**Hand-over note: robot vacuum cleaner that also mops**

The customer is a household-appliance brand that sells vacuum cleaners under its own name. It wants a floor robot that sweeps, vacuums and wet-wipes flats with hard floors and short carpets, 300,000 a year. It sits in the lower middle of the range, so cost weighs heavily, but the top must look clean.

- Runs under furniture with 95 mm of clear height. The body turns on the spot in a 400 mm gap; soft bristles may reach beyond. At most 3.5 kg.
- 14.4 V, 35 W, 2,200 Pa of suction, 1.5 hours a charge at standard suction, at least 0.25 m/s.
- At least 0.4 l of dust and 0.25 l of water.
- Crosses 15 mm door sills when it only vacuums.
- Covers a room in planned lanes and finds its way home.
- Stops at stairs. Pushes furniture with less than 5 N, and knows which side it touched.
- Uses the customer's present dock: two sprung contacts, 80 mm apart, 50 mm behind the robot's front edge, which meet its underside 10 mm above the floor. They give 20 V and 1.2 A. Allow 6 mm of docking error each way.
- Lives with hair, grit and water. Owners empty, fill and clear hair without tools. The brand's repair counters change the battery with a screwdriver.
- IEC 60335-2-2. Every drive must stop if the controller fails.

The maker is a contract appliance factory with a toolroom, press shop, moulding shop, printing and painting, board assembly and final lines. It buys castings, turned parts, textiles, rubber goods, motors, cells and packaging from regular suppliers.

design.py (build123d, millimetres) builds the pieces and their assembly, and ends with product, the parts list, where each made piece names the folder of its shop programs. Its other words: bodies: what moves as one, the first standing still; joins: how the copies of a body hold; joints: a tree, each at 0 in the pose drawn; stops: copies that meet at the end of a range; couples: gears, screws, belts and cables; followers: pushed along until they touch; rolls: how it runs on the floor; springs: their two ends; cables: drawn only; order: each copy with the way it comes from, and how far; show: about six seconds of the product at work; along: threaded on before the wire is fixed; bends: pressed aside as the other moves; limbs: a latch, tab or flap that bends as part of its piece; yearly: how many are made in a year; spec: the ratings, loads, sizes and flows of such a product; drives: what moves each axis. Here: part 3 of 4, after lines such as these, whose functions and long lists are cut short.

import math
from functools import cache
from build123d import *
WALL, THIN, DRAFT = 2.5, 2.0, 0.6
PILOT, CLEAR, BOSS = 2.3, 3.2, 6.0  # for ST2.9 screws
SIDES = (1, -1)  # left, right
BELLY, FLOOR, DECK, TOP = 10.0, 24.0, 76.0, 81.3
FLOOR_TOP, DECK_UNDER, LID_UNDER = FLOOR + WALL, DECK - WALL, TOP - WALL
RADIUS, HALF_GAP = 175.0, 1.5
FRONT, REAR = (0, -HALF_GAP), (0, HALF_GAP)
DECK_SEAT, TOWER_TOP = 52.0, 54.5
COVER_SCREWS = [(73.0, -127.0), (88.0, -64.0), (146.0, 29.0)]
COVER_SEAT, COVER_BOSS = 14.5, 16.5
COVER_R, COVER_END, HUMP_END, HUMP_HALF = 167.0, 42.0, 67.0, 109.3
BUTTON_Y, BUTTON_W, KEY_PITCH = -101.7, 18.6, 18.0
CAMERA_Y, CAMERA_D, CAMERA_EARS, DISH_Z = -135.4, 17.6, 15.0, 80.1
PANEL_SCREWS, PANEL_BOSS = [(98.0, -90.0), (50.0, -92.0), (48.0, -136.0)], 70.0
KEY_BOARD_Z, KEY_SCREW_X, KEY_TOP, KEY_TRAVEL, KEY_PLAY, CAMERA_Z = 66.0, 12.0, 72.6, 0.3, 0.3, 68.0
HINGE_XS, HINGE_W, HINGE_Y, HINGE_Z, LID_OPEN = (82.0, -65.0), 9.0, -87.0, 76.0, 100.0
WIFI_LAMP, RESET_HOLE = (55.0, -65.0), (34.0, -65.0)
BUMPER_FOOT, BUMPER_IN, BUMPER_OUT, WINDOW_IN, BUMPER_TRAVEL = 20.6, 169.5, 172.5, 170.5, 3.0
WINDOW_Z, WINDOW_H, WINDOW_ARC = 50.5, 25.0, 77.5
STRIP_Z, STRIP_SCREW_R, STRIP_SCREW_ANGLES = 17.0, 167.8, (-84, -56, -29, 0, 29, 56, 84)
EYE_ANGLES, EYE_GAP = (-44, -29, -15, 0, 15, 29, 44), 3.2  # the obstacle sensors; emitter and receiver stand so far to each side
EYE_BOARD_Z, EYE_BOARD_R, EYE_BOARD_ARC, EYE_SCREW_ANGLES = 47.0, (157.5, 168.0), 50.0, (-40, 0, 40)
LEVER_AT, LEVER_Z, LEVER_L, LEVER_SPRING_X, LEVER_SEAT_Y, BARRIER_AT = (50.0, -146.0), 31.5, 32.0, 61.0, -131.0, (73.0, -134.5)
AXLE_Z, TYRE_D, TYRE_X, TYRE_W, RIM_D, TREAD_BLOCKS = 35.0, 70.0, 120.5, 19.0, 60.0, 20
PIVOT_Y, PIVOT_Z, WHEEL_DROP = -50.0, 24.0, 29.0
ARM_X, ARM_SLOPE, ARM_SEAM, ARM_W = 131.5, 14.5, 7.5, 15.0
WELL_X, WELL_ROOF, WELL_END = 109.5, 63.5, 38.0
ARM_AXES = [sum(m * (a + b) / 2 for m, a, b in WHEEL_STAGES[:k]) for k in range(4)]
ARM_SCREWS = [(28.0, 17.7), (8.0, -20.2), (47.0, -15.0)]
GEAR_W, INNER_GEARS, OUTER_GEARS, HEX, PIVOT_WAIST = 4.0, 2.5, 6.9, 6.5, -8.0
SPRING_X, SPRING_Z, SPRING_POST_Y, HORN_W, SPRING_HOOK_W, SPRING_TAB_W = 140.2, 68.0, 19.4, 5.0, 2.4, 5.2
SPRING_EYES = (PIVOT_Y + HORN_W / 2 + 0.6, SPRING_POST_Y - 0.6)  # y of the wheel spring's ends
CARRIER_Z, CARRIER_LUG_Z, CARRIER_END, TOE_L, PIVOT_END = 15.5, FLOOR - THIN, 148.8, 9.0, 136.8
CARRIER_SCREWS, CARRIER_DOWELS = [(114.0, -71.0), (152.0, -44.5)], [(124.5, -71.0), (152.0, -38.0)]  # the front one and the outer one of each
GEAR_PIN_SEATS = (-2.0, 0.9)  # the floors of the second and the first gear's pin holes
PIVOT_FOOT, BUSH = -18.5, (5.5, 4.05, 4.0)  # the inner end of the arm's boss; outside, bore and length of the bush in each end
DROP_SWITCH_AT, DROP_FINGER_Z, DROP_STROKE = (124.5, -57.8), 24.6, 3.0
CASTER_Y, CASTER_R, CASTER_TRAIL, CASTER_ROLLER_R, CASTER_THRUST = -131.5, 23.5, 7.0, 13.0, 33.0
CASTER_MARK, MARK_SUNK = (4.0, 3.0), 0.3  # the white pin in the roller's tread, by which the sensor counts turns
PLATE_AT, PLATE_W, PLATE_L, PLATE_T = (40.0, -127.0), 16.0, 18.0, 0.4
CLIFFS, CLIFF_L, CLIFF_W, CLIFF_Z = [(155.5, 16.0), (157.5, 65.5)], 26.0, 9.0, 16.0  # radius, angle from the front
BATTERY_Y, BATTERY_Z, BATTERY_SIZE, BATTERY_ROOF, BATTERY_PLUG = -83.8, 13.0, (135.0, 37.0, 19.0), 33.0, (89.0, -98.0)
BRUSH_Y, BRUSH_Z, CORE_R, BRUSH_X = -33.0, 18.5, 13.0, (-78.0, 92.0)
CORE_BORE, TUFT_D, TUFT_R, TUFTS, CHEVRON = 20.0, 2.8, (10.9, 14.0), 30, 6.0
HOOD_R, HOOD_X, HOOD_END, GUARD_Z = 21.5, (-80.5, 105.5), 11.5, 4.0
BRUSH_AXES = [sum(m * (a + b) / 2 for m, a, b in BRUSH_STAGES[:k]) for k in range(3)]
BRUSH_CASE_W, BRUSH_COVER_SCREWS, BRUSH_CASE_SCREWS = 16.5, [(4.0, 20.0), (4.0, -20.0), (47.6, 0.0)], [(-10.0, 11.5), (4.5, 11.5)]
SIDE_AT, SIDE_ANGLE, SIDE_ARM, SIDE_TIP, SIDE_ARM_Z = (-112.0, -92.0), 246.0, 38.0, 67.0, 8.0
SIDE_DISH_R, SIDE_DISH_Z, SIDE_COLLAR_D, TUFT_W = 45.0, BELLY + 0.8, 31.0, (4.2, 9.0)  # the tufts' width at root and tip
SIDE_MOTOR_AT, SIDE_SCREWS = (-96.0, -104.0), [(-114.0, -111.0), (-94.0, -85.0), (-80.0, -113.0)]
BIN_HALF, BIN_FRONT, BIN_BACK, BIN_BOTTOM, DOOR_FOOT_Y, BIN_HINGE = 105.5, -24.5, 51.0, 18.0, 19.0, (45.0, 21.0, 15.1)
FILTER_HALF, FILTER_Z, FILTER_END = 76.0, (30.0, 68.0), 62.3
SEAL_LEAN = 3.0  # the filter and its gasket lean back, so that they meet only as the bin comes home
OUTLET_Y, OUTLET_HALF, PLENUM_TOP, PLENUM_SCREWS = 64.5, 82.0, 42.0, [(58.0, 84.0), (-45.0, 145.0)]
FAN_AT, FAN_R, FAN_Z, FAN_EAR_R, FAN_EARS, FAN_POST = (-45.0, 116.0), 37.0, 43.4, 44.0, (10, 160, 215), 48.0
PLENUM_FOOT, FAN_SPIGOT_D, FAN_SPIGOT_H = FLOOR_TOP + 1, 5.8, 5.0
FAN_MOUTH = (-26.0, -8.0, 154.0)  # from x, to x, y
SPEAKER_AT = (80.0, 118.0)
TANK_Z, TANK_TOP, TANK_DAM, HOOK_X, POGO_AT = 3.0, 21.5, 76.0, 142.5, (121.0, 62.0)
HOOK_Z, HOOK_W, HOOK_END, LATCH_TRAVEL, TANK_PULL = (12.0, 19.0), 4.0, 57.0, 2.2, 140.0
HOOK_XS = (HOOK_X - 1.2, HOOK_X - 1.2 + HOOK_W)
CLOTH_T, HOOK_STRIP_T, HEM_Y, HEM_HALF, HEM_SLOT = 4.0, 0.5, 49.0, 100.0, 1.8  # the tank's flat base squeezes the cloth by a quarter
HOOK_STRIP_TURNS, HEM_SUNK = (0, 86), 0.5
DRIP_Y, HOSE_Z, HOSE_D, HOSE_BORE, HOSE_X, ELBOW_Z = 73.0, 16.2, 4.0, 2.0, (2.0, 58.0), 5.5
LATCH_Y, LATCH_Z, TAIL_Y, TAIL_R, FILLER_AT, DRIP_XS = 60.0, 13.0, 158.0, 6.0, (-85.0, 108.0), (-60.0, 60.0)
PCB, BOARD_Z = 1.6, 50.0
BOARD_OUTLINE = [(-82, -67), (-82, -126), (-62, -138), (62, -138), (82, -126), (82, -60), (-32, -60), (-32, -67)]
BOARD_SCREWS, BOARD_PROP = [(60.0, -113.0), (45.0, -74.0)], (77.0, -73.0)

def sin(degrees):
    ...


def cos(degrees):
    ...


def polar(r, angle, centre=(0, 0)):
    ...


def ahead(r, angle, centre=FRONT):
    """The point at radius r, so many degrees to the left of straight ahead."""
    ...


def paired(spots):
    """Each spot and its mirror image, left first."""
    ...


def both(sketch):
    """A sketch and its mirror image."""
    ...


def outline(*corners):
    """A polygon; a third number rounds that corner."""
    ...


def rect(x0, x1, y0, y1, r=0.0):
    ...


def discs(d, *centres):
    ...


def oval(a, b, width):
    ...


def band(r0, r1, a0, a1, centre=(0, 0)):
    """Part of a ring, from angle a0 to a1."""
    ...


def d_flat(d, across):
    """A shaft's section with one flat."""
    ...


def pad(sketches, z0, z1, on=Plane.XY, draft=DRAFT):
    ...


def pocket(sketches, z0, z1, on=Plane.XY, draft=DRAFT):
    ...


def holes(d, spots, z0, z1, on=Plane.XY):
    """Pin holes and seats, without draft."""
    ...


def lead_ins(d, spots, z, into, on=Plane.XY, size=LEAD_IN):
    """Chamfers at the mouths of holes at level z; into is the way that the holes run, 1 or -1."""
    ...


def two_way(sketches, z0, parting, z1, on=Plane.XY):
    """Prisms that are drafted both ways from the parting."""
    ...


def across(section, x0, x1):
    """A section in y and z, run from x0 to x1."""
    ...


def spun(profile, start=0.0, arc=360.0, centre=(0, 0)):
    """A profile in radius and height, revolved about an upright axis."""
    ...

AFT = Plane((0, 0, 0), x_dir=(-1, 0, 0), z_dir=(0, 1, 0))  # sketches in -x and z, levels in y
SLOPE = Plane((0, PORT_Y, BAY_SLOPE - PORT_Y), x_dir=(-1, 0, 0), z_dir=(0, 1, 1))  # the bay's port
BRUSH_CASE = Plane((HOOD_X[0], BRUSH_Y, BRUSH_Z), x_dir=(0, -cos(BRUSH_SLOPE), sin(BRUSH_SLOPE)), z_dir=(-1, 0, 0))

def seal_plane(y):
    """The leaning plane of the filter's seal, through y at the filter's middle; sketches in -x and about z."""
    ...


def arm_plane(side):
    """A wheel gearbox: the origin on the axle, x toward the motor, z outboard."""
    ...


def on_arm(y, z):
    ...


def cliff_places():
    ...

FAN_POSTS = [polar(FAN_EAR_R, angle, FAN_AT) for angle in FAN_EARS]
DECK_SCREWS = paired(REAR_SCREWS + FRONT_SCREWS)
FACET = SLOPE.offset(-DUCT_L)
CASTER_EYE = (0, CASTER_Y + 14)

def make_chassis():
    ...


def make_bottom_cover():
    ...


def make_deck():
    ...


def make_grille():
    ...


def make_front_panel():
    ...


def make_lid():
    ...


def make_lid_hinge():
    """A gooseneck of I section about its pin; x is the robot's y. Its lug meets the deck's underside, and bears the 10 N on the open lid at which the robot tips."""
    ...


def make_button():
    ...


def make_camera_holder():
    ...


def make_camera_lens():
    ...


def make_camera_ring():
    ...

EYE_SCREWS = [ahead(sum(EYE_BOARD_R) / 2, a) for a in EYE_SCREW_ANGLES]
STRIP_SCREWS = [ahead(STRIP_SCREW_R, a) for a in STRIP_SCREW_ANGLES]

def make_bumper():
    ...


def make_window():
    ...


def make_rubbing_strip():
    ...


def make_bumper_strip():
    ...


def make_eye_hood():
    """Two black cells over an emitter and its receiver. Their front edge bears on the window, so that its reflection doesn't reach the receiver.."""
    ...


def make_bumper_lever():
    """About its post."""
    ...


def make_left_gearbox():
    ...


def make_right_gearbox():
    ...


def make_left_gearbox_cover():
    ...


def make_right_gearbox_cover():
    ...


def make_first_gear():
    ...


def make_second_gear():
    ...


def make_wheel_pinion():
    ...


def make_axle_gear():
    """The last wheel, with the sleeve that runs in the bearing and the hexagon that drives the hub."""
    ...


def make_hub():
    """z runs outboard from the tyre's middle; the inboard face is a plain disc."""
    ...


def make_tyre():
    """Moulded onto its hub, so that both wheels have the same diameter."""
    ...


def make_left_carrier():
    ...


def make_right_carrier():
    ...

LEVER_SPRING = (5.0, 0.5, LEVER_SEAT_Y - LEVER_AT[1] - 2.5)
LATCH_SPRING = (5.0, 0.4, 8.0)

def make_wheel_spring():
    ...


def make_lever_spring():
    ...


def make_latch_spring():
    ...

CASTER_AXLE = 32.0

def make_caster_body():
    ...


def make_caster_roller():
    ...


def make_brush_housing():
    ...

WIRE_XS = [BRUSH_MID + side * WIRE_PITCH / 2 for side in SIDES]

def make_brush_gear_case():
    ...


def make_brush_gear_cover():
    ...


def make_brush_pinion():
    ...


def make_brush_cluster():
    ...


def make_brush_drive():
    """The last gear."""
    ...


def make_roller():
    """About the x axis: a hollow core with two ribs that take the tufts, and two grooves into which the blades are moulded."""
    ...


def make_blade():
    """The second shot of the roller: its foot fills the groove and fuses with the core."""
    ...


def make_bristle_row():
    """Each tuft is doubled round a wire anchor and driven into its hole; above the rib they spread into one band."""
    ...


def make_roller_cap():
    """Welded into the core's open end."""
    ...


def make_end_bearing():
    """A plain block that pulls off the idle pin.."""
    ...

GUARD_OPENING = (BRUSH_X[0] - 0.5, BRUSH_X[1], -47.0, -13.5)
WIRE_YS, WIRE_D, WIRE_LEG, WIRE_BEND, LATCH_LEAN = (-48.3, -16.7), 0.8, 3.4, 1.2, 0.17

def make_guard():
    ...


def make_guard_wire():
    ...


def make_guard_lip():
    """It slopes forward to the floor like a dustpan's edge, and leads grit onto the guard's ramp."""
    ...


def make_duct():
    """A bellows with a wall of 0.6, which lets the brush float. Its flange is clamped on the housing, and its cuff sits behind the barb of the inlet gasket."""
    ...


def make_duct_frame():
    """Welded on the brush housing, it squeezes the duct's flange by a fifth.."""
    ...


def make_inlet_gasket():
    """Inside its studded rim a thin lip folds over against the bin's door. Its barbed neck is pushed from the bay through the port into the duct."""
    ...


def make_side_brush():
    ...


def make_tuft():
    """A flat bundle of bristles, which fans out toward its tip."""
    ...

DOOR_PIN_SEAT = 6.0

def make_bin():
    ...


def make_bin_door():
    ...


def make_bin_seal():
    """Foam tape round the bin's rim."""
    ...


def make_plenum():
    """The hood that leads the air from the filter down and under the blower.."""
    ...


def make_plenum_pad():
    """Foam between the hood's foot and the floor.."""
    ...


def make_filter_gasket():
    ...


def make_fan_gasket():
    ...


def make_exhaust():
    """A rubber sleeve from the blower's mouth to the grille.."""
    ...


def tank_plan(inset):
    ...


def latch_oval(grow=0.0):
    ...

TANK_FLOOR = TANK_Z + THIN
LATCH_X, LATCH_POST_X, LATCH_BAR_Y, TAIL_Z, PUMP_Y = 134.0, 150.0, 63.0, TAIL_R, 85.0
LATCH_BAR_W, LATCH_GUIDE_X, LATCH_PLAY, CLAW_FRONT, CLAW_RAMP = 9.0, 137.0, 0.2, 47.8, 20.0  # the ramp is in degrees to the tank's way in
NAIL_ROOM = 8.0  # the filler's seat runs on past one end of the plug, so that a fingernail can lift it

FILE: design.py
def make_tank():
    roof = TANK_TOP - THIN
    pump_room = lambda g: rect(-24 - g, 24 + g, 70, 94 + g, 2 + g)
    tail_well = lambda g: rect(-8 - g, 8 + g, TAIL_Y - 7.5 - g, TAIL_Y + 7.5 + g, 2 + g)
    with BuildPart() as tank:
        pad(tank_plan(0), TANK_FLOOR, TANK_TOP)
        # the water, and ahead of its dam the dry room for pump, leads and latches
        pocket((tank_plan(THIN) & rect(-200, 200, TANK_DAM + THIN, 200)) - pump_room(THIN) - tail_well(THIN), TANK_FLOOR, roof)
        pocket([(tank_plan(THIN) & rect(-200, 200, 0, TANK_DAM)) + pump_room(0), tail_well(0)], TANK_FLOOR, roof)
        pad(both(rect(2.7, 4.9, TAIL_Y - 8, TAIL_Y + 8)), roof, TAIL_Z + 1.2)
        pad(both(rect(LATCH_X - 10, LATCH_X - 8, LATCH_BAR_Y - 5, LATCH_BAR_Y + 5)), roof, TANK_FLOOR + 2)
        # a rib from the front wall to the dam straddles each latch, and guides its inner end beside the claw
        guide = rect(LATCH_GUIDE_X - 0.8, LATCH_GUIDE_X + 0.8, COVER_END + 1.5, TANK_DAM + 1)
        gate = rect(LATCH_GUIDE_X - 1, LATCH_GUIDE_X + 1, CLAW_FRONT - LATCH_PLAY, LATCH_BAR_Y + LATCH_BAR_W / 2 + LATCH_PLAY)
        pad(both(guide), roof, LATCH_Z - 2)
        pocket(both(gate), LATCH_Z - 2, LATCH_Z + 2 + LATCH_PLAY)
        pad([rect(x - 0.8, x + 0.8, 77, 94.5) - rect(x - 1, x + 1, 78.85, 91.15) for x in (-4.5, 9)], roof, TANK_FLOOR + 7)
        pad([rect(x - 0.8, x + 0.8, 78, 92) for x in (-4.5, 9)], roof, TANK_FLOOR + 12)
        pad(discs(7, *paired([POGO_AT])), roof, roof - 1.5, draft=0)
        pad(both(rect(*HOOK_XS, COVER_END + 2, HOOK_END)), roof, HOOK_Z[1] + 0.05, draft=0)  # the tank hangs on the hooks by these ribs
        # the filler sits in a sunk seat
        seat = (FILLER_AT[0] - 7 - NAIL_ROOM, FILLER_AT[1]), (FILLER_AT[0] + 7, FILLER_AT[1])
        pad(oval(*seat, 22), roof, roof - 2, draft=0)
        pocket(oval(*seat, 18.4), TANK_TOP, roof, draft=0)
        holes(12, [FILLER_AT], roof, roof - 2)
        holes(4, paired([POGO_AT]), TANK_TOP, roof - 2)
        pocket(both(rect(HOOK_XS[0] - 1.55, HOOK_XS[1] + 1.8, COVER_END, COVER_END + 3.2)), TANK_FLOOR, HOOK_Z[1] + 0.05)
        pocket(rect(-3.1, 3.1, 93, 97), TANK_FLOOR, TANK_FLOOR + 6)
        for side in SIDES:
            pocket(latch_oval(0.25), side * 154, side * 180, Plane.YZ, draft=0)
    return tank.part


def make_tank_base():
    drips = [(x, DRIP_Y) for x in DRIP_XS]
    with BuildPart() as base:
        pad(tank_plan(0) + rect(-130, 130, COVER_END + 0.5, 80), TANK_FLOOR, TANK_Z, draft=35)
        # a ridge locates the shell for welding; saddles, latch guides, the pump's cradle, sockets for the drip elbows and ribs under the hooks
        pad(band(RADIUS - 3.4, RADIUS - THIN - 0.1, 30, 86, REAR) + band(RADIUS - 3.4, RADIUS - THIN - 0.1, 94, 150, REAR), TANK_FLOOR, TANK_FLOOR + 1.2, draft=0)
        pad(both(rect(2.6, 5, TAIL_Y - 3.5, TAIL_Y + 3.5)), TANK_FLOOR, TAIL_Z + 1.2, draft=0)
        pad([r for x in (LATCH_GUIDE_X, 155) for r in both(rect(x - 0.8, x + 0.8, 59, 67))], TANK_FLOOR, LATCH_Z - 2.2)
        pad(discs(3.1, *paired([(LATCH_POST_X, LATCH_BAR_Y)])), TANK_FLOOR, LATCH_Z + 2)
        pad(discs(5.2, *drips), TANK_FLOOR, TANK_FLOOR + 4)
        pad([rect(x - 0.8, x + 0.8, PUMP_Y + way * 6, PUMP_Y + way * 7.8) for x in (-4.5, 9) for way in SIDES], TANK_FLOOR, TANK_FLOOR + 3, draft=0)
        pad(rect(-110, 110, COVER_END + 1.5, COVER_END + 3.5), TANK_FLOOR, TANK_FLOOR + 3, draft=0)
        pad(both(rect(HOOK_XS[0] + 0.8, HOOK_XS[1] - 0.8, COVER_END + 1, COVER_END + 6.5)), TANK_FLOOR, HOOK_Z[0] - 0.1)
        pocket(oval((-HEM_HALF, HEM_Y), (HEM_HALF, HEM_Y), HEM_SLOT), TANK_Z, TANK_FLOOR, draft=0)
        holes(1.1, drips, TANK_Z, ELBOW_Z)
        holes(2.4, drips, ELBOW_Z, TANK_FLOOR + 4)
        lead_ins(2.4, drips, TANK_FLOOR + 4, -1, size=0.3)
        # the hook strips lie flush and the hem is sunk, so that the whole base bears on the cloth
        pocket([Pos(*REAR) * Rot(0, 0, a) * hook_strip_outline(0.2) for a in HOOK_STRIP_TURNS], TANK_Z, TANK_Z + HOOK_STRIP_T, draft=0)
        pocket(rect(-HEM_HALF - 1.5, HEM_HALF + 1.5, HEM_Y - 3.2, HEM_Y + 3.2), TANK_Z, TANK_Z + HEM_SUNK, draft=0)
        pocket(rect(-5.5, 5.5, TAIL_Y - 1.1, TAIL_Y + 1.1), TAIL_Z + 1.2, TAIL_Z - 1.1, draft=0)
        pocket(rect(-2.5, 2.5, TAIL_Y - 6.5, TAIL_Y + 6.5, 1), TANK_Z, TANK_FLOOR + 1, draft=0)
    return base.part


@cache
def make_tank_latch():
    """The left one; z = 0 is its middle, so that it serves turned over on the right."""
    front, back = LATCH_BAR_Y - LATCH_BAR_W / 2, LATCH_BAR_Y + LATCH_BAR_W / 2
    tip, crest, catch = HOOK_X - 1.3, 52.4, 52.9
    ramp_foot = tip - (crest - CLAW_FRONT) * sin(CLAW_RAMP) / cos(CLAW_RAMP)
    bar = outline((LATCH_X, back), (LATCH_X, CLAW_FRONT), (ramp_foot, CLAW_FRONT), (tip, crest), (tip, catch), (HOOK_X - 4.5, catch), (HOOK_X - 4.5, front), (163, front), (160.5, back))
    flank = band(RADIUS - 3.2, RADIUS + 0.3, 10, 30, REAR)
    with BuildPart() as latch:
        add([across(Pos(0, -LATCH_Z) * latch_oval(), 150, 180) & p for p in two_way(flank, -7, 0, 7)])
        add(two_way(bar, -2, 0, 2))
        pad(discs(3.6, (LATCH_BAR_Y, 0)), LATCH_X + 1, LATCH_X - 2.5, Plane.YZ, draft=3)
        pocket(oval((LATCH_POST_X + 0.2, LATCH_BAR_Y), (LATCH_POST_X + 2, LATCH_BAR_Y), 3.4), -2, 2, draft=0)
    return latch.part


def make_filler_plug():
    with BuildPart() as plug:
        pad(oval((-7, 0), (7, 0), 18), 0, 1.9, draft=0)
        pad(discs(12.8), 0, -4, draft=3)
        pocket(discs(8.5), -4, 0, draft=3)
        holes(0.8, [(0, 0)], 0, 2)  # lets air in as the pump draws water
    return plug.part


def make_tail_wheel():
    with BuildPart() as wheel:
        pad(discs(2 * TAIL_R), -2, 2, draft=0)
        chamfer(wheel.edges().filter_by(GeomType.CIRCLE), 0.6)
        pad(discs(2), -4.8, 4.8, draft=0)
    return wheel.part


def hook_strip_outline(grow=0.0):
    r, width, a0, a1 = 156.0, 18.0 + 2 * grow, 22.0, 72.0
    return band(r - width / 2, r + width / 2, a0, a1) + discs(width, polar(r, a0), polar(r, a1))


@cache
def make_hook_strip():
    with BuildPart() as strip:
        pad(hook_strip_outline(), 0, HOOK_STRIP_T, draft=0)
    return strip.part


def cloth_outline():
    return (discs(2 * RADIUS - 5, REAR) & rect(-200, 200, COVER_END + 2, 200)) - oval((0, TAIL_Y), (0, 190), 20)


def make_cloth():
    with BuildPart() as cloth:
        pad(cloth_outline(), 0, CLOTH_T, draft=0)
    return cloth.part


HEM_SECTION = [(-3, 0), (3, 0), (3, 1), (0.8, 1), (0.8, 2.55), (1.4, 2.55), (0.4, 4.3), (-0.4, 4.3), (-1.4, 2.55), (-0.8, 2.55), (-0.8, 1), (-3, 1)]


def make_cloth_hem():
    """A barbed bead along the cloth's front edge."""
    with BuildPart() as hem:
        add(across(outline(*HEM_SECTION), -HEM_HALF, HEM_HALF))
    return hem.part


# ================================================================ contacts and boards

PLATE_TAB_W, PLATE_TAB_H, PLATE_BODY = 5.0, 4.9, 8.0


@cache
def make_charge_plate(folded=True):
    """Its two tabs are folded over inside the pedestal."""
    t, half, top = PLATE_T, PLATE_L / 2, PLATE_T + THIN
    straight = [(half, 0, 2 * t), (half, PLATE_TAB_H), (half - t, PLATE_TAB_H), (half - t, t, t)]
    hooked = [(half, 0, 2 * t), (half, top + t, 2 * t), (half - 2.8, top + t), (half - 2.8, top), (half - t, top, t), (half - t, t, t)]
    tab = hooked if folded else straight
    with BuildPart() as plate:
        pad(rect(-PLATE_W / 2, PLATE_W / 2, -PLATE_BODY, PLATE_BODY, 0.8), 0, t, draft=0)
        add(across(outline(*tab, *((-c[0], *c[1:]) for c in tab[::-1])), -PLATE_TAB_W / 2, PLATE_TAB_W / 2))
    return plate.part


def make_board(sketch, hole, spots):
    with BuildPart() as board:
        pad(sketch, 0, PCB, draft=0)
        holes(hole, spots, 0, PCB)
    return board.part


KEY_BOARD_OUTLINE = [(-16, -15), (16, -15), (16, 21), (-16, 21)]


def make_main_board():
    return make_board(outline(*((*c, 1.5) for c in BOARD_OUTLINE)), 3.2, paired(BOARD_SCREWS))


def make_key_board():
    return make_board(outline(*((*c, 1.5) for c in KEY_BOARD_OUTLINE)), 2.4, paired([(KEY_SCREW_X, 0)]))


def make_bumper_board():
    return make_board(band(*EYE_BOARD_R, 270 - EYE_BOARD_ARC, 270 + EYE_BOARD_ARC, FRONT), 2.4, EYE_SCREWS)


@cache
def make_screw(d, length, head, height, tip):
    """A pan head with a cross recess; tip is the length of its point."""
    with BuildPart() as screw:
        add(spun(outline((0, -length), (max(d / 2 - tip / 2, 0.1 * d), -length), (d / 2, tip - length), (d / 2, 0), (head / 2, 0), (head / 2, 0.5 * height), (0.32 * head, height), (0, height))))
        pocket(rect(-0.27 * head, 0.27 * head, -0.3, 0.3) + rect(-0.3, 0.3, -0.27 * head, 0.27 * head), height, 0.4 * height, draft=0)
    return screw.part


def make_tapping(d, length):
    return make_screw(d, length, 1.9 * d, 0.83 * d, 0.8 * d)


def make_pan_head(d, length):
    return make_screw(d, length, 2 * d, 0.82 * d, 0.12 * d)


@cache
def make_dowel(d, length):
    with BuildPart() as pin:
        pad(discs(d), 0, length, draft=0)
        chamfer(pin.edges().filter_by(GeomType.CIRCLE), d / 10)
    return pin.part


@cache
def make_ring(outer, bore, width):
    with BuildPart() as ring:
        pad(discs(outer) - discs(bore), 0, width, draft=0)
    return ring.part


@cache
def make_motor(d, length, boss, shaft, screw, spacing):
    """A brushed motor's can and end cap, from its face at z = 0 down."""
    with BuildPart() as motor:
        pad(discs(d), 0, -length + 3, draft=0)
        fillet(motor.edges().group_by(Axis.Z)[-1], 1)
        pad(discs(d - 1.5), -length + 3, -length, draft=0)
        pad(discs(boss), 0, 1.8, draft=0)
        holes(shaft + 0.1, [(0, 0)], 2, -length + 4)
        holes(screw, [(0, spacing / 2), (0, -spacing / 2)], 0, -4)
    return motor.part


@cache
def make_motor_shaft(d, inside, flat_from, length):
    with BuildPart() as shaft:
        pad(discs(d), -inside, flat_from, draft=0)
        pad(d_flat(d, d - 0.4), flat_from, length, draft=0)
    return shaft.part


def make_side_gearmotor():
    motor = (SIDE_MOTOR_AT[0] - SIDE_AT[0], SIDE_MOTOR_AT[1] - SIDE_AT[1])
    ears = [(x - SIDE_AT[0], y - SIDE_AT[1]) for x, y in SIDE_SCREWS]
    with BuildPart() as unit:
        pad(oval((0, 0), motor, 27), FLOOR, 15.8, draft=0)
        pad([oval(ear, (motor[0] / 2, motor[1] / 2), 7) for ear in ears], FLOOR, FLOOR - THIN, draft=0)
        pad(discs(27), 15.8, 12.3, draft=0)
        pad(discs(SIDE_COLLAR_D), 13.5, SIDE_DISH_Z, draft=0)  # keeps hair from under the hub
        holes(SIDE_COLLAR_D - 2.5, [(0, 0)], SIDE_DISH_Z, 12.3)
        pad(discs(21, motor), FLOOR, 47, draft=0)
        pad(discs(7, motor), 47, 48.5, draft=0)
        holes(CLEAR, ears, FLOOR, FLOOR - THIN)
        holes(8.1, [(0, 0)], 12, 21)
    return unit.part


def make_side_output():
    with BuildPart() as shaft:
        pad(discs(8), 20.9, 12, draft=0)
        pad(rect(-2.5, 2.5, -2.5, 2.5), 12, 8.8, draft=0)
        add(spun(outline((0, 9), (1.35, 9), (1.35, 8.2), (1.7, 7.6), (1.7, 7.2), (1, 6), (0, 6))))  # the stud that holds the brush
    return shaft.part


def make_blower():
    """Inlet underneath, mouth toward the rear, motor and driver on top."""
    x0, x1, y1 = FAN_MOUTH[0] - FAN_AT[0], FAN_MOUTH[1] - FAN_AT[0], FAN_MOUTH[2] - FAN_AT[1]
    ears, ear_z = [polar(FAN_EAR_R, a) for a in FAN_EARS], FAN_POST - FAN_Z + 1.5
    with BuildPart() as blower:
        pad(discs(2 * FAN_R - 0.2), 0, 22, draft=0)
        fillet(blower.edges().group_by(Axis.Z)[-1], 3)
        pad(rect(x0, x1, 0, y1), 1, 21, draft=0)
        pad([oval(e, (0, 0), 13) for e in ears], ear_z, ear_z + WALL, draft=0)
        pad(discs(46), 22, 24, draft=0)
        pad(discs(28), 24, 28, draft=0)
        pocket(discs(2 * FAN_R - 5), 2.5, 19.5, draft=0)
        pocket(rect(x0 + 1.5, x1 - 1.5, 5, y1), 2.5, 19.5, draft=0)
        holes(30, [(0, 0)], 0, 3)
        holes(4.1, [(0, 0)], 19, 26)
        holes(8, ears, 0, 20)
    return blower.part


def make_impeller():
    with BuildPart() as impeller:
        pad(discs(58), 17, 18.5, draft=0)
        pad([Rot(0, 0, a) * band(20, 21, -30, 50, (10.5, -9)) & (discs(58) - discs(22)) for a in range(0, 360, 40)], 17, 5, draft=0)
        pad(discs(10), 17, 11, draft=20)
        pad(discs(4), 18.5, 25.9, draft=0)
    return impeller.part


@cache
def make_grommet():
    with BuildPart() as grommet:
        add(spun(outline((3, 0), (5.5, 0), (5.5, 1.5), (4, 1.5), (4, 4), (5.5, 4), (5.5, 5.5), (3, 5.5))))
    return grommet.part


def make_block(length, width, height, r=0.5):
    with BuildPart() as block:
        pad(rect(-length / 2, length / 2, -width / 2, width / 2, r), 0, height, draft=0)
    return block.part


def make_battery():
    length, width, height = BATTERY_SIZE
    with BuildPart() as pack:
        add(across(rect(-width / 2, width / 2, 0, height, 8), -length / 2, length / 2))
    return pack.part


def make_battery_socket():
    """It faces down beside the pack, which is changed with only the bottom cover off."""
    with BuildPart() as socket:
        pad(rect(-5.2, 5.2, -8.2, 8.2, 0.5), WALL, WALL + 0.8, draft=0)
        pad(rect(-4, 4, -7, 7), 0, 8, draft=0)
        pocket(rect(-3, 3, -6, 6), 0, 6, draft=0)
    return socket.part


def make_filter():
    half, depth = (FILTER_Z[1] - FILTER_Z[0]) / 2, FILTER_END - BIN_BACK
    with BuildPart() as cartridge:
        pad(rect(-FILTER_HALF, FILTER_HALF, -half, half, 1), 0, depth + 2, draft=0)
        pocket([outline((x - 1.7, 13.4), (x, 2), (x + 1.7, 13.4)) for x in range(-68, 69, 4)], -half + 3, half - 3, Plane.XZ, draft=0)
        split(bisect_by=Plane((0, 0, depth), z_dir=(0, -sin(SEAL_LEAN), cos(SEAL_LEAN))), keep=Keep.BOTTOM)
    return cartridge.part


@cache
def make_cliff_sensor():
    with BuildPart() as sensor:
        pad(rect(-CLIFF_L / 2, CLIFF_L / 2, -CLIFF_W / 2, CLIFF_W / 2, 1), 0, 5, draft=0)
        pad(discs(5, (-5.5, 0), (5.5, 0)), 0, -1.2, draft=35)
        pad(rect(-0.6, 0.6, -3.5, 3.5), 0, -1.5, draft=0)
    return sensor.part


@cache
def make_light_barrier():
    with BuildPart() as fork:
        pad(rect(-4.5, 4.5, -3, 3), 0, 8.5, draft=0)
        pocket(rect(-1.6, 1.6, -4, 4), 3, 9, draft=0)
    return fork.part


def make_camera():
    with BuildPart() as camera:
        pad(rect(-4.25, 4.25, -4.25, 4.25), -1, 3, draft=0)
        pad(discs(7.5), 3, 8.5, draft=0)
        pocket(discs(5), 8.5, 7.7, draft=55)
    return camera.part


@cache
def make_tact_switch():
    with BuildPart() as switch:
        pad(rect(-3, 3, -3, 3), 0, 3.5, draft=0)
        holes(3.6, [(0, 0)], 3.5, 2 - KEY_TRAVEL)
    return switch.part


@cache
def make_key_plunger():
    with BuildPart() as plunger:
        pad(discs(3.5), 2, KEY_TOP - KEY_BOARD_Z - PCB, draft=0)
    return plunger.part


def make_speaker():
    with BuildPart() as speaker:
        add(spun(outline((0, 0), (14, 0), (14, 6), (12.5, 6), (5, 3.5), (0, 4.5))))
    return speaker.part


@cache
def make_spring_pin():
    with BuildPart() as pin:
        add(spun(outline((0, 0), (1.1, 0, 0.8), (1.1, 1.8), (2, 1.8), (2, 4.7), (2.8, 4.7), (2.8, 5.5), (0.6, 5.5), (0.6, 8), (0, 8))))
    return pin.part


@cache
def make_contact():
    with BuildPart() as stud:
        add(spun(outline((0, -4.5), (2, -4.5), (2, 0), (3, 0), (3, 0.3), (0, 0.3))))
    return stud.part


def make_pump():
    with BuildPart() as pump:
        pad(rect(-6, 12, -6, 6, 1), 0, 12, draft=0)
        pad(discs(12, (0, 6)) & rect(-5, 5, 0, 12), -6, -21, Plane.YZ, draft=0)
        pad(discs(3, (0, 3)), 6, 13, AFT, draft=0)
        pad(rect(-1.8, 1.8, DRIP_Y - PUMP_Y - 1.6, -5), 9.6, 12.8, draft=0)  # the outlet is a barbed tee
        add([sideways(0, DRIP_Y - PUMP_Y, HOSE_Z - TANK_FLOOR, side) * barb() for side in SIDES])
    return pump.part


def barb():
    """A spigot along z for a hose of 2 mm bore."""
    return spun(outline((0, 0), (1.15, 0), (1.15, 6), (1.4, 6), (0.95, 9), (0, 9)))


@cache
def make_drip_elbow():
    rise = HOSE_Z - ELBOW_Z
    with BuildPart() as elbow:
        add(spun(outline((0, 0), (1, 0), (1.22, 0.5), (1.22, 3.6), (1.7, 3.6), (1.7, rise + 1.7), (0, rise + 1.7))))
        add(sideways(0, 0, rise, -1) * barb())
        holes(1.2, [(0, 0)], 0, rise + 0.7)
        holes(1.2, [(0, rise)], 0, -10, Plane.YZ)
    return elbow.part


@cache
def make_drop_switch():
    with BuildPart() as switch:
        pad(rect(-4.15, 4.15, -2.8, 2.5, 0.3), 0, 6.5, draft=0)
        holes(1.9, [(0, 0)], 6.5, 1.5)
    return switch.part


@cache
def make_drop_plunger():
    with BuildPart() as plunger:
        pad(discs(1.8), 2.2, DROP_FINGER_Z - CARRIER_Z - THIN, draft=0)
        fillet(plunger.edges().group_by(Axis.Z)[-1], 0.7)
    return plunger.part


def make_strainer():
    with BuildPart() as strainer:
        pad(rect(-3.5, 3.5, 0, 6.7), 93.6, 96.4, AFT, draft=0)
        pad(rect(-5, 5, 0, 8, 1), 96.4, 102, AFT, draft=0)
        holes(2.7, [(0, 3)], 93, 103, AFT)  # the mesh isn't drawn
    return strainer.part


@cache
def make_wall_sensor():
    with BuildPart() as sensor:
        pad(band(WINDOW_IN - 4, WINDOW_IN, 268, 272), -4, 4, draft=0)
    return sensor.part


def make_caster_sensor():
    with BuildPart() as sensor:
        pad(rect(-5, 5, -3.5, 3.5, 0.5), 0, 3, draft=0)
        pad(discs(5), 0, -2.4, draft=0)
    return sensor.part


# ================================================================ assembly

def from_below(spots, z):
    """Places of screws that are driven upward."""
    return [Pos(x, y, z) * Rot(180, 0, 0) for x, y in spots]


def from_above(spots, z):
    return [Pos(x, y, z) for x, y in spots]


def sideways(x, y, z, side=1):
    """A piece's z runs along the robot's x."""
    return Plane((x, y, z), x_dir=(0, 1, 0), z_dir=(side, 0, 0)).location


def rearward(x, y, z):
    return Pos(x, y, z) * AFT.location


def in_arms(w, *spots):
    """Places in both wheel gearboxes, the left one's first."""
    return [arm_plane(side).location * Pos(s, -side * t, w) for side in SIDES for s, t in spots or [(0, 0)]]


def in_brush_case(w, *spots):
    return [BRUSH_CASE.location * Pos(s, t, w) for s, t in spots or [(0, 0)]]


FLIP = Rot(180, 0, 0)
TURNED_OVER = (Location(), Rot(0, 180, 0))
ROLLER_AT, SIDE_BRUSH_AT = Pos(0, BRUSH_Y, BRUSH_Z), Pos(*SIDE_AT) * Rot(0, 0, SIDE_ANGLE)
WHEEL_MOTOR, BRUSH_MOTOR = (ARM_AXES[3], 0), (BRUSH_AXES[2], 0)
BIN_SENSOR_AT, WALL_SENSOR_ANGLE = (112.5, 33.5), 70.0

if __name__ == "__main__":
    st29, st29_long, st22 = make_tapping(2.9, 9.5), make_tapping(2.9, 13), make_tapping(2.2, 6.5)
    outer_ring, inner_ring = make_ring(16, 10.7, 5), make_ring(10.6, 8, 5)
    assembly = Compound(children=[
        Location() * make_chassis(),  # Chassis-1
        Location() * make_bottom_cover(),  # Bottom cover-1
        Location() * make_deck(),  # Deck-1
        Location() * make_grille(),  # Grille-1
        Location() * make_front_panel(),  # Front panel-1
        *[p * st29_long for p in from_below(DECK_SCREWS, DECK_SEAT)],  # Deck screw
        *[p * st29 for p in from_below(paired(COVER_SCREWS), COVER_SEAT)],  # Cover screw
        Pos(*COVER_SCREWS[1], BELLY + 0.3) * make_dowel(6.5, 1.7),  # Screw cap-1
        *[p * make_tapping(2.2, 9.5) for p in from_below(paired(PANEL_SCREWS), PANEL_BOSS - THIN)],  # Panel screw
        Pos(*WIFI_LAMP, DECK - 22) * make_dowel(2, 22),  # Light pipe-1
        Location() * make_lid(),  # Lid-1

        *[sideways(x, HINGE_Y, HINGE_Z) * make_lid_hinge() for x in HINGE_XS],  # Lid hinge
        *[sideways(x - 8, HINGE_Y, HINGE_Z) * make_dowel(2, 16) for x in HINGE_XS],  # Hinge pin
        Pos(0, BUTTON_Y) * make_button(),  # Button-1
        Pos(0, BUTTON_Y, KEY_BOARD_Z) * make_key_board(),  # Key board-1
        *[Pos(0, BUTTON_Y + side * KEY_PITCH / 2, KEY_BOARD_Z + PCB) * make_tact_switch() for side in SIDES],  # Key switch
        *[Pos(0, BUTTON_Y + side * KEY_PITCH / 2, KEY_BOARD_Z + PCB) * make_key_plunger() for side in SIDES],  # Key plunger
        *[p * st22 for p in from_below(paired([(KEY_SCREW_X, BUTTON_Y)]), KEY_BOARD_Z)],  # Key board screw
        Pos(0, CAMERA_Y, CAMERA_Z) * make_camera_holder(),  # Camera holder-1
        Pos(0, CAMERA_Y, CAMERA_Z) * make_camera(),  # Camera-1
        Pos(0, CAMERA_Y, DISH_Z - 2.4) * make_camera_lens(),  # Camera lens-1
        Pos(0, CAMERA_Y, DISH_Z - 1.2) * make_camera_ring(),  # Camera ring-1
        *[p * st22 for p in from_below(paired([(CAMERA_EARS, CAMERA_Y)]), CAMERA_Z)],  # Camera screw

        Location() * make_bumper(),  # Bumper-1
        Location() * make_window(),  # Window-1
        Location() * make_rubbing_strip(),  # Rubbing strip-1
        Location() * make_bumper_strip(),  # Bumper strip-1
        *[p * st22 for p in from_below(STRIP_SCREWS, STRIP_Z + 1.9)],  # Strip screw
        Pos(0, 0, EYE_BOARD_Z) * make_bumper_board(),  # Bumper board-1
        *[p * st22 for p in from_above(EYE_SCREWS, EYE_BOARD_Z + PCB)],  # Bumper board screw
        *[Pos(*ahead(WINDOW_IN, a), EYE_BOARD_Z + PCB) * Rot(0, 0, a) * make_eye_hood() for a in EYE_ANGLES],  # Eye hood
        *[Pos(*FRONT, WINDOW_Z) * Rot(0, 0, side * WALL_SENSOR_ANGLE) * make_wall_sensor() for side in SIDES],  # Wall sensor
        *[p * turn * make_bumper_lever() for p, turn in zip(from_above(paired([LEVER_AT]), LEVER_Z), TURNED_OVER)],  # Bumper lever
        *[rearward(side * LEVER_SPRING_X, LEVER_SEAT_Y - LEVER_SPRING[2], LEVER_Z) * make_lever_spring() for side in SIDES],  # Lever spring
        *[p * make_ring(7, 3.2, 0.5) for p in from_above(paired([LEVER_AT]), LEVER_Z + 3.7)],  # Lever washer
        *[p * st29 for p in from_above(paired([LEVER_AT]), LEVER_Z + 4.2)],  # Lever screw
        *[p * make_light_barrier() for p in from_above(paired([BARRIER_AT]), FLOOR_TOP)],  # Bump sensor

        Location() * make_left_carrier(),  # Left carrier-1
        Location() * make_right_carrier(),  # Right carrier-1
        *[p * st29 for screw, z in zip(CARRIER_SCREWS, (CARRIER_Z, CARRIER_LUG_Z)) for p in from_below(paired([screw]), z)],  # Carrier screw
        *[p * make_drop_switch() for p in from_above(paired([DROP_SWITCH_AT]), CARRIER_Z + THIN)],  # Drop switch
        *[p * make_drop_plunger() for p in from_above(paired([DROP_SWITCH_AT]), CARRIER_Z + THIN)],  # Drop plunger
        *[sideways(side * PIVOT_END, PIVOT_Y, PIVOT_Z, -side) * make_dowel(4, 27) for side in SIDES],  # Pivot pin
        arm_plane(1).location * make_left_gearbox(),  # Left gearbox-1
        arm_plane(-1).location * make_right_gearbox(),  # Right gearbox-1
        *[p * make_ring(*BUSH) for w in (PIVOT_FOOT, WALL - BUSH[2]) for p in in_arms(w, on_arm(PIVOT_Y, PIVOT_Z))],  # Pivot bush
        arm_plane(1).location * make_left_gearbox_cover(),  # Left gearbox cover-1
        arm_plane(-1).location * make_right_gearbox_cover(),  # Right gearbox cover-1
        *[p * st22 for p in in_arms(ARM_SEAM + THIN, *ARM_SCREWS)],  # Gearbox screw
        *[p * make_motor(28, 21, 6.1, 2, 2, 14) for p in in_arms(0, WHEEL_MOTOR)],  # Wheel motor
        *[p * make_motor_shaft(2, 16.9, 2.4, 6.6) for p in in_arms(0, WHEEL_MOTOR)],  # Wheel motor shaft
        *[p * make_pan_head(2, 4) for p in in_arms(THIN, (ARM_AXES[3], 7), (ARM_AXES[3], -7))],  # Wheel motor screw
        *[p * make_wheel_pinion() for p in in_arms(INNER_GEARS - 0.1, WHEEL_MOTOR)],  # Wheel pinion
        *[p * make_dowel(2, 16) for p in in_arms(GEAR_PIN_SEATS[0], (ARM_AXES[1], 0))],  # Gear pin
        *[p * make_dowel(2, 13) for p in in_arms(GEAR_PIN_SEATS[1], (ARM_AXES[2], 0))],  # Short gear pin
        *[p * make_first_gear() for p in in_arms(INNER_GEARS + GEAR_W, (ARM_AXES[2], 0))],  # First gear
        *[p * FLIP * make_second_gear() for p in in_arms(OUTER_GEARS, (ARM_AXES[1], 0))],  # Second gear
        *[p * make_axle_gear() for p in in_arms(0)],  # Axle gear
        *[p * outer_ring for p in in_arms(-3.2) + in_brush_case(-0.8)],  # Bearing outer ring
        *[p * inner_ring for p in in_arms(-3.2) + in_brush_case(-0.8)],  # Bearing inner ring
        *[p * make_hub() for p in in_arms(TYRE_X - ARM_X)],  # Hub
        *[p * make_tyre() for p in in_arms(TYRE_X - ARM_X)],  # Tyre
        *[p * FLIP * st29_long for p in in_arms(TYRE_X - ARM_X - 5)],  # Hub screw
        *[rearward(side * SPRING_X, SPRING_EYES[0], SPRING_Z) * Rot(0, 0, 90) * make_wheel_spring() for side in SIDES],  # Wheel spring

        Pos(0, CASTER_Y) * make_caster_body(),  # Caster body-1
        Pos(0, CASTER_Y, 2 * CASTER_ROLLER_R + 2) * make_dowel(4, 16),  # Caster stem-1
        sideways(0, CASTER_Y + CASTER_TRAIL, CASTER_ROLLER_R) * make_caster_roller(),  # Caster roller-1
        rearward(0, CASTER_Y + CASTER_TRAIL + CASTER_ROLLER_R - MARK_SUNK - CASTER_MARK[1], CASTER_ROLLER_R) * make_dowel(*CASTER_MARK),  # Caster mark-1
        sideways(-CASTER_AXLE / 2, CASTER_Y + CASTER_TRAIL, CASTER_ROLLER_R) * make_dowel(3, CASTER_AXLE),  # Caster axle-1
        Pos(*CASTER_EYE, CASTER_THRUST + 4.5) * make_caster_sensor(),  # Caster sensor-1

        Location() * make_brush_housing(),  # Brush housing-1
        BRUSH_CASE.location * make_brush_gear_case(),  # Brush gear case-1
        in_brush_case(BRUSH_CASE_W)[0] * make_brush_gear_cover(),  # Brush gear cover-1
        *[sideways(HOOD_X[0] - THIN, y, z, -1) * st22 for y, z in BRUSH_CASE_SCREWS],  # Brush case screw
        *[p * st22 for p in in_brush_case(BRUSH_CASE_W + THIN, *BRUSH_COVER_SCREWS)],  # Brush cover screw
        in_brush_case(0, BRUSH_MOTOR)[0] * make_motor(27.7, 38, 10, 2.3, 2.5, 16),  # Brush motor-1
        in_brush_case(0, BRUSH_MOTOR)[0] * make_motor_shaft(2.3, 33.9, 10.7, 15.4),  # Brush motor shaft-1
        *[p * make_pan_head(2.5, 5) for p in in_brush_case(THIN, (BRUSH_AXES[2], 8), (BRUSH_AXES[2], -8))],  # Brush motor screw
        in_brush_case(10.7, BRUSH_MOTOR)[0] * make_brush_pinion(),  # Brush pinion-1
        in_brush_case(1.4, (BRUSH_AXES[1], 0))[0] * make_dowel(3, 16),  # Brush gear pin-1
        in_brush_case(10.5, (BRUSH_AXES[1], 0))[0] * FLIP * make_brush_cluster(),  # Brush cluster-1
        BRUSH_CASE.location * make_brush_drive(),  # Brush drive-1
        ROLLER_AT * make_roller(),  # Roller-1
        *[ROLLER_AT * Rot(a, 0, 0) * make_bristle_row() for a in (0, 180)],  # Bristle row
        *[ROLLER_AT * Rot(a, 0, 0) * make_blade() for a in (90, 270)],  # Blade
        sideways(BRUSH_X[1] - 1.5, BRUSH_Y, BRUSH_Z) * make_roller_cap(),  # Roller cap-1
        sideways(BRUSH_X[1] - 6, BRUSH_Y, BRUSH_Z) * make_dowel(3, 12),  # Idle pin-1
        sideways(BRUSH_X[1] + 0.5, BRUSH_Y, BRUSH_Z) * make_end_bearing(),  # End bearing-1
        Location() * make_guard(),  # Guard-1
        *[Pos(x, WIRE_YS[0], GUARD_Z - 1.4) * make_guard_wire() for x in WIRE_XS],  # Guard wire
        Pos(BRUSH_X[0], GUARD_OPENING[3], GUARD_Z) * make_guard_lip(),  # Guard lip-1
        SLOPE.location * make_duct(),  # Duct-1
        FACET.location * make_duct_frame(),  # Duct frame-1
        SLOPE.location * make_inlet_gasket(),  # Inlet gasket-1

        Pos(*SIDE_AT) * make_side_gearmotor(),  # Side gearmotor-1
        SIDE_BRUSH_AT * make_side_output(),  # Side gearmotor shaft-1
        *[p * st29 for p in from_below(SIDE_SCREWS, FLOOR - THIN)],  # Side gearmotor screw
        SIDE_BRUSH_AT * make_side_brush(),  # Side brush-1
        *[SIDE_BRUSH_AT * Rot(0, 0, a) * make_tuft() for a in (0, 120, 240)],  # Tuft

        Location() * make_bin(),  # Bin-1
        Location() * make_bin_door(),  # Bin door-1
        Location() * make_bin_seal(),  # Bin seal-1
        *[sideways(side * (BIN_HINGE[0] - DOOR_PIN_SEAT), *BIN_HINGE[1:], side) * make_dowel(2, 13) for side in SIDES],  # Door pin
        rearward(0, BIN_BACK, sum(FILTER_Z) / 2) * make_filter(),  # Filter-1
        sideways(BIN_HALF - 5.7, BIN_SENSOR_AT[1], 66.8) * make_dowel(8, 3),  # Bin magnet-1
        Pos(*BIN_SENSOR_AT, WELL_ROOF + WALL) * make_block(4, 8, 4),  # Bin sensor-1
        Pos(0, 0, FLOOR_TOP) * make_plenum_pad(),  # Plenum pad-1
        Location() * make_plenum(),  # Plenum-1
        *[p * st29 for p in from_above(PLENUM_SCREWS, 36)],  # Plenum screw
        seal_plane(OUTLET_Y).offset(-3).location * make_filter_gasket(),  # Filter gasket-1
        Pos(*FAN_AT, PLENUM_TOP) * make_fan_gasket(),  # Fan gasket-1
        Pos(*FAN_AT, FAN_Z) * make_blower(),  # Blower-1
        Pos(*FAN_AT, FAN_Z) * make_impeller(),  # Impeller-1
        *[p * make_grommet() for p in from_above(FAN_POSTS, FAN_POST)],  # Blower grommet
        *[p * make_ring(9, 3.2, 0.8) for p in from_above(FAN_POSTS, FAN_POST + FAN_SPIGOT_H)],  # Blower washer
        *[p * st29 for p in from_above(FAN_POSTS, FAN_POST + FAN_SPIGOT_H + 0.8)],  # Blower screw
        rearward(sum(FAN_MOUTH[:2]) / 2, FAN_MOUTH[2] - 4, FAN_Z + 11) * make_exhaust(),  # Exhaust-1

        Location() * make_tank(),  # Tank-1
        Location() * make_tank_base(),  # Tank base-1
        *[Pos(0, 0, LATCH_Z) * turn * make_tank_latch() for turn in TURNED_OVER],  # Tank latch
        *[sideways(side * (LATCH_X - LATCH_SPRING[2]), LATCH_BAR_Y, LATCH_Z, side) * make_latch_spring() for side in SIDES],  # Latch spring
        Pos(*FILLER_AT, TANK_TOP - THIN) * make_filler_plug(),  # Filler plug-1
        Pos(0, PUMP_Y, TANK_FLOOR) * make_pump(),  # Pump-1
        Pos(0, 0, TANK_FLOOR) * make_strainer(),  # Strainer-1
        *[sideways(side * HOSE_X[0], DRIP_Y, HOSE_Z, side) * make_ring(HOSE_D, HOSE_BORE, HOSE_X[1] - HOSE_X[0]) for side in SIDES],  # Hose
        *[Pos(side * DRIP_XS[1], DRIP_Y, ELBOW_Z) * Rot(0, 0, 90 - side * 90) * make_drip_elbow() for side in SIDES],  # Drip elbow
        *[p * make_contact() for p in from_above(paired([POGO_AT]), TANK_TOP)],  # Tank contact
        *[p * make_spring_pin() for p in from_above(paired([POGO_AT]), TANK_TOP + 0.3)],  # Spring pin
        sideways(0, TAIL_Y, TAIL_Z) * make_tail_wheel(),  # Tail wheel-1
        *[Pos(*REAR, TANK_Z) * Rot(0, 0, a) * make_hook_strip() for a in HOOK_STRIP_TURNS],  # Hook strip
        Location() * make_cloth(),  # Cloth-1
        Pos(0, HEM_Y, TANK_Z + HEM_SUNK - 1) * make_cloth_hem(),  # Cloth hem-1

        Pos(0, 0, BOARD_Z) * make_main_board(),  # Main board-1
        *[p * st29 for p in from_above(paired(BOARD_SCREWS), BOARD_Z + PCB)],  # Main board screw
        Pos(0, BATTERY_Y, BATTERY_Z) * make_battery(),  # Battery-1
        Pos(*BATTERY_PLUG, FLOOR) * make_battery_socket(),  # Battery socket-1
        Pos(*BATTERY_PLUG, FLOOR - 2.2) * make_block(6, 12, 8.2),  # Battery plug-1
        Pos(0, BATTERY_Y, BATTERY_Z + BATTERY_SIZE[2] - 0.5) * make_block(110, 20, 1.5),  # Battery pad-1
        *[p * make_charge_plate() for p in from_above(paired([PLATE_AT]), BELLY)],  # Charge plate
        *[Pos(0, 0, CLIFF_Z) * p * make_cliff_sensor() for p in cliff_places()],  # Cliff sensor
        Pos(*SPEAKER_AT, FLOOR_TOP) * make_speaker(),  # Speaker-1
    ])


# ================================================================ product

WHITE, GREY, BLACK, SMOKE = "#f4f4f4 plastic", "#b4b8bc plastic", "black plastic", "#8a8886 clear"
UP, DOWN, LEFT, RIGHT, FORE, BACK = [0, 0, 1], [0, 0, -1], [1, 0, 0], [-1, 0, 0], [0, -1, 0], [0, 1, 0]
HANDS = [(1, "left", 1), (2, "right", -1)]  # copy number, name, side
MADE = {
    ("ABS", WHITE): ["Chassis", "Bottom cover", "Deck", "Grille", "Front panel", "Lid", "Lid hinge", "Bumper strip", "Plenum", "Tank latch"],
    ("PC-ABS", WHITE): ["Bumper"],
    ("ABS", GREY): ["Brush housing", "Guard", "Roller cap", "Duct frame"],
    ("ABS", BLACK): ["Hub", "Camera holder"],
    ("ABS", "#e8481c plastic"): ["Roller"],
    ("PC", "#b8b8bd plastic"): ["Button"],
    ("PC", "#0c0c0e plastic"): ["Window", "Camera ring"],
    ("PC", "#30323a clear"): ["Camera lens"],
    ("PC", SMOKE): ["Bin", "Bin door"],
    ("PC", "#b9b8cc clear"): ["Tank", "Tank base"],
    ("PA6-GF30", "#c9cbcc plastic"): ["Left gearbox", "Right gearbox", "Left gearbox cover", "Right gearbox cover", "Left carrier", "Right carrier",
                                     "Brush gear case", "Brush gear cover"],
    ("acetal (POM)", WHITE): ["Wheel pinion", "Second gear", "Brush pinion", "Brush drive", "Bumper lever", "End bearing"],
    ("acetal (POM)", GREY): ["Caster body"],
    ("acetal (POM)", BLACK): ["Caster roller", "Tail wheel"],
    ("PA6", "#e8e2cf plastic"): ["First gear", "Axle gear", "Brush cluster"],
    ("TPU", WHITE): ["Side brush"],
    ("TPE", "black rubber"): ["Tyre"],
    ("TPE", "#e8481c rubber"): ["Blade"],
    ("rubber EPDM", "black rubber"): ["Exhaust", "Eye hood"],
    ("rubber EPDM", "#cfd0d4 rubber"): ["Rubbing strip", "Guard lip", "Cloth hem"],
    ("silicone", "#e9e6dc rubber"): ["Duct", "Inlet gasket", "Filler plug"],
    ("foam", "dark grey foam"): ["Filter gasket", "Fan gasket", "Plenum pad"],
    ("fabric", "#e4e4e8 fabric"): ["Hook strip"],
    ("felt", "#c8ccd2 fabric"): ["Cloth"],
    ("brass C260", "nickel"): ["Charge plate"],
    ("stainless steel 304", "stainless steel"): ["Guard wire", "Latch spring"],
    ("spring steel", "zinc steel"): ["Wheel spring", "Lever spring"],
    ("FR4", "green"): ["Main board", "Key board", "Bumper board"],
}
MORE = {"Charge plate": {"set": True}}
STANDARD = {
    "TAPPING 2.9x13": ["Deck screw", "Hub screw"],
    "TAPPING 2.9x9.5": ["Cover screw", "Lever screw", "Carrier screw", "Side gearmotor screw", "Plenum screw", "Blower screw", "Main board screw"],
    "TAPPING 2.2x9.5": ["Panel screw"],
    "TAPPING 2.2x6.5": ["Key board screw", "Camera screw", "Bumper board screw", "Gearbox screw", "Brush case screw", "Brush cover screw", "Strip screw"],
    "ISO7045 M2x4": ["Wheel motor screw"], "ISO7045 M2.5x5": ["Brush motor screw"],  # these two have a locking patch
    "ISO7089 M3": ["Lever washer"], "ISO2338 3x16": ["Brush gear pin"],
    "BEARING 688": ["Bearing outer ring", "Bearing inner ring"], "MAGNET 8x3": ["Bin magnet"],
}


def unit(name, finish, material, grams, **more):
    return {"bought": name, "finish": finish, "material": material, "grams": grams, **more}


def tapped(d, pitch, spots, z0, z1):
    return [{"male": False, "d": d, "pitch": pitch, "from": [x, y, z0], "to": [x, y, z1]} for x, y in spots]


WHEEL_MOTOR_NAME, BRUSH_MOTOR_NAME = "DC motor 28 x 21, 12 V 3 W 5000 rpm, with Hall encoder and socket", "DC motor RS-385, 14.4 V 9 W 8000 rpm, with one-shot 130 degree thermal fuse in its end cap"
SIDE_MOTOR_NAME, BLOWER_NAME = "DC gear motor 12 V 1 W, 50:1, 150 rpm, with snap stud", "brushless blower motor 14.4 V 20 W 2200 Pa, with driver and tachometer"
DROP_SWITCH_NAME = "sealed detector switch 8.3 x 5.3, 3 mm stroke, with lead and plug"
KNURLED = {"Hinge pin": (2, 16), "Door pin": (2, 13), "Gear pin": (2, 16), "Short gear pin": (2, 13), "Pivot pin": (4, 27), "Caster stem": (4, 16), "Caster axle": (3, 32),
           "Idle pin": (3, 12)}  # the knurl isn't drawn
UNITS = {
    **{name: unit(f"knurled steel pin {d} x {length}", "steel", "steel", round(0.00616 * d * d * length, 1)) for name, (d, length) in KNURLED.items()},
    "Wheel motor": unit(WHEEL_MOTOR_NAME, "zinc steel", "steel", 45, threads=tapped(2, 0.4, [(0, 7), (0, -7)], 0, -4)),
    "Wheel motor shaft": unit(WHEEL_MOTOR_NAME, "steel", "steel", 0.6),
    "Brush motor": unit(BRUSH_MOTOR_NAME, "zinc steel", "steel", 82, threads=tapped(2.5, 0.45, [(0, 8), (0, -8)], 0, -4)),
    "Brush motor shaft": unit(BRUSH_MOTOR_NAME, "steel", "steel", 1.6),
    "Side gearmotor": unit(SIDE_MOTOR_NAME, BLACK, "ABS", 50),
    "Side gearmotor shaft": unit(SIDE_MOTOR_NAME, WHITE, "acetal (POM)", 3),
    "Blower": unit(BLOWER_NAME, BLACK, "PBT-GF30", 115),
    "Impeller": unit(BLOWER_NAME, GREY, "PBT-GF30", 30),
    "Blower grommet": unit("damping grommet 8 x 2.5", "black rubber", "rubber EPDM", 0.3),
    "Pivot bush": unit("plain bearing bush 4 x 5.5 x 4", GREY, "acetal (POM)", 0.07),
    "Blower washer": unit("large washer ISO 7093 M3", "zinc steel", "steel", 0.35),
    "Bin seal": unit("self-adhesive foam sealing tape 2 x 1.7", "dark grey foam", "foam", 0.4),
    "Light pipe": unit("light pipe 2 x 22", "clear", "PC", 0.1),
    "Battery socket": unit("keyed 3-pole panel socket 10 A, with barbs", WHITE, "PA6", 1),
    "Battery plug": unit("keyed 3-pole plug 10 A", WHITE, "PA6", 0.7),
    "Battery": unit("lithium-ion battery pack 4S1P 18650, 14.4 V 2600 mAh 8 A, with protection board and thermistor", "#2d62c8 plastic", "PVC", 210),
    "Battery pad": unit("self-adhesive foam pad 110 x 20 x 1.5", "dark grey foam", "foam", 0.3),
    "Camera": unit("camera module OV2640 8.5 x 8.5, 3.3 V, with 24-way flat cable", BLACK, "PC", 1),
    "Key switch": unit("tact switch 6 x 6 x 5", BLACK, "PA6", 0.3),
    "Key plunger": unit("tact switch 6 x 6 x 5", BLACK, "PA6", 0.03),
    "Drop switch": unit(DROP_SWITCH_NAME, BLACK, "PA6", 0.6),
    "Drop plunger": unit(DROP_SWITCH_NAME, WHITE, "acetal (POM)", 0.02),
    "Cliff sensor": unit("infrared cliff sensor 3.3 V, with lead and plug", BLACK, "PC", 3),
    "Wall sensor": unit("infrared wall sensor 3.3 V", BLACK, "PC", 1),
    "Bump sensor": unit("slotted optical sensor 3.3 V", BLACK, "PC", 1),
    "Caster sensor": unit("reflective infrared sensor 3.3 V", BLACK, "PC", 1),
    "Caster mark": unit("white nylon pin 4 x 3", WHITE, "PA6", 0.04),
    "Bin sensor": unit("Hall sensor 3.3 V", BLACK, "PA6", 0.5),
    "Speaker": unit("speaker 28 mm, 8 ohm 1 W", BLACK, "ABS", 8),
    "Filter": unit("pleated HEPA filter 152 x 38 x 11", "#f2f0e6 paper", "card", 18),
    "Bristle row": unit(f"row of {TUFTS} nylon bristle tufts with wire anchors", "#1a1a1a fabric", "PA6", 4),
    "Tuft": unit("nylon bristle tuft", WHITE, "PA6", 0.2, flexible=True),
    "Pump": unit("micro diaphragm water pump 3.3 V 0.5 W", GREY, "PP", 14),
    "Strainer": unit("suction strainer with grommet", "#e9e6dc rubber", "silicone", 0.5),
    "Hose": unit("silicone hose 4 x 2", "clear", "silicone", 0.6, tube=HOSE_D),
    "Drip elbow": unit("barbed elbow for hose of 2 mm bore", WHITE, "PP", 0.1),
    "Screw cap": unit("silicone hole plug 6.5", WHITE, "silicone", 0.06),
    "Tank contact": unit("knurled contact stud 4 x 4.5", "nickel", "brass C260", 0.5),
    "Spring pin": unit("knurled spring contact pin 4 x 8", "nickel", "brass C260", 0.5),
}


def copies(name, *numbers):
    """Copies 1 to n, or the ones listed."""
    return [f"{name}-{k}" for k in (range(1, numbers[0] + 1) if len(numbers) == 1 else numbers)]


def one(*names):
    return [f"{name}-1" for name in names]


def put(names, way=None, travel=40, **more):
    return {"put": [names] if isinstance(names, str) else names, **({"from": list(way), "travel": travel} if way else {}), **more}


def group(name, *steps):
    return {"group": name, "steps": list(steps)}


def hinge(name, on, moves, at, axis, **more):
    return {"name": name, "type": "hinge", "on": on, "moves": moves, "at": list(at), "axis": axis, **more}


def gear_pair(follows, drive, stage, pinion, wheel):
    return {"follows": follows, "drive": drive, "ratio": -stage[2] / stage[1], "between": [pinion, wheel]}


def shaft_at(plane, s):
    return tuple(plane.from_local_coords((s, 0, 0)))


bodies = {
    "frame": one("Chassis"),
    "lid": one("Lid") + copies("Lid hinge", 2) + copies("Hinge pin", 2),
    "bumper": one("Bumper", "Window", "Rubbing strip", "Bumper strip", "Bumper board") + copies("Strip screw", 7) + copies("Bumper board screw", 3) + copies("Wall sensor", 2)
    + copies("Eye hood", len(EYE_ANGLES)),
    "button": one("Button") + copies("Key plunger", 2),
    "caster": one("Caster body", "Caster stem", "Caster axle"),
    "caster roller": one("Caster roller", "Caster mark"),
    "brush housing": one("Brush housing", "Brush gear case", "Brush gear cover", "Brush motor", "Brush gear pin", "End bearing", "Guard", "Guard lip", "Duct", "Duct frame") + ["Bearing outer ring-3"]
    + copies("Brush case screw", 2) + copies("Brush cover screw", 3) + copies("Brush motor screw", 2) + copies("Guard wire", 2),
    "main brush": one("Roller", "Roller cap", "Idle pin", "Brush drive") + copies("Bristle row", 2) + copies("Blade", 2) + ["Bearing inner ring-3"],
    "brush cluster": one("Brush cluster"),
    "brush rotor": one("Brush motor shaft", "Brush pinion"),
    "side brush": one("Side brush", "Side gearmotor shaft") + copies("Tuft", 3),
    "impeller": one("Impeller"),
    "bin": one("Bin", "Bin seal", "Filter", "Bin magnet") + copies("Door pin", 2),
    "bin door": one("Bin door"),
    "tank": one("Tank", "Tank base", "Filler plug", "Pump", "Strainer", "Cloth", "Cloth hem") + copies("Tank contact", 2) + copies("Hook strip", 2) + copies("Latch spring", 2)
    + copies("Hose", 2) + copies("Drip elbow", 2),
    "tail wheel": one("Tail wheel"),
}
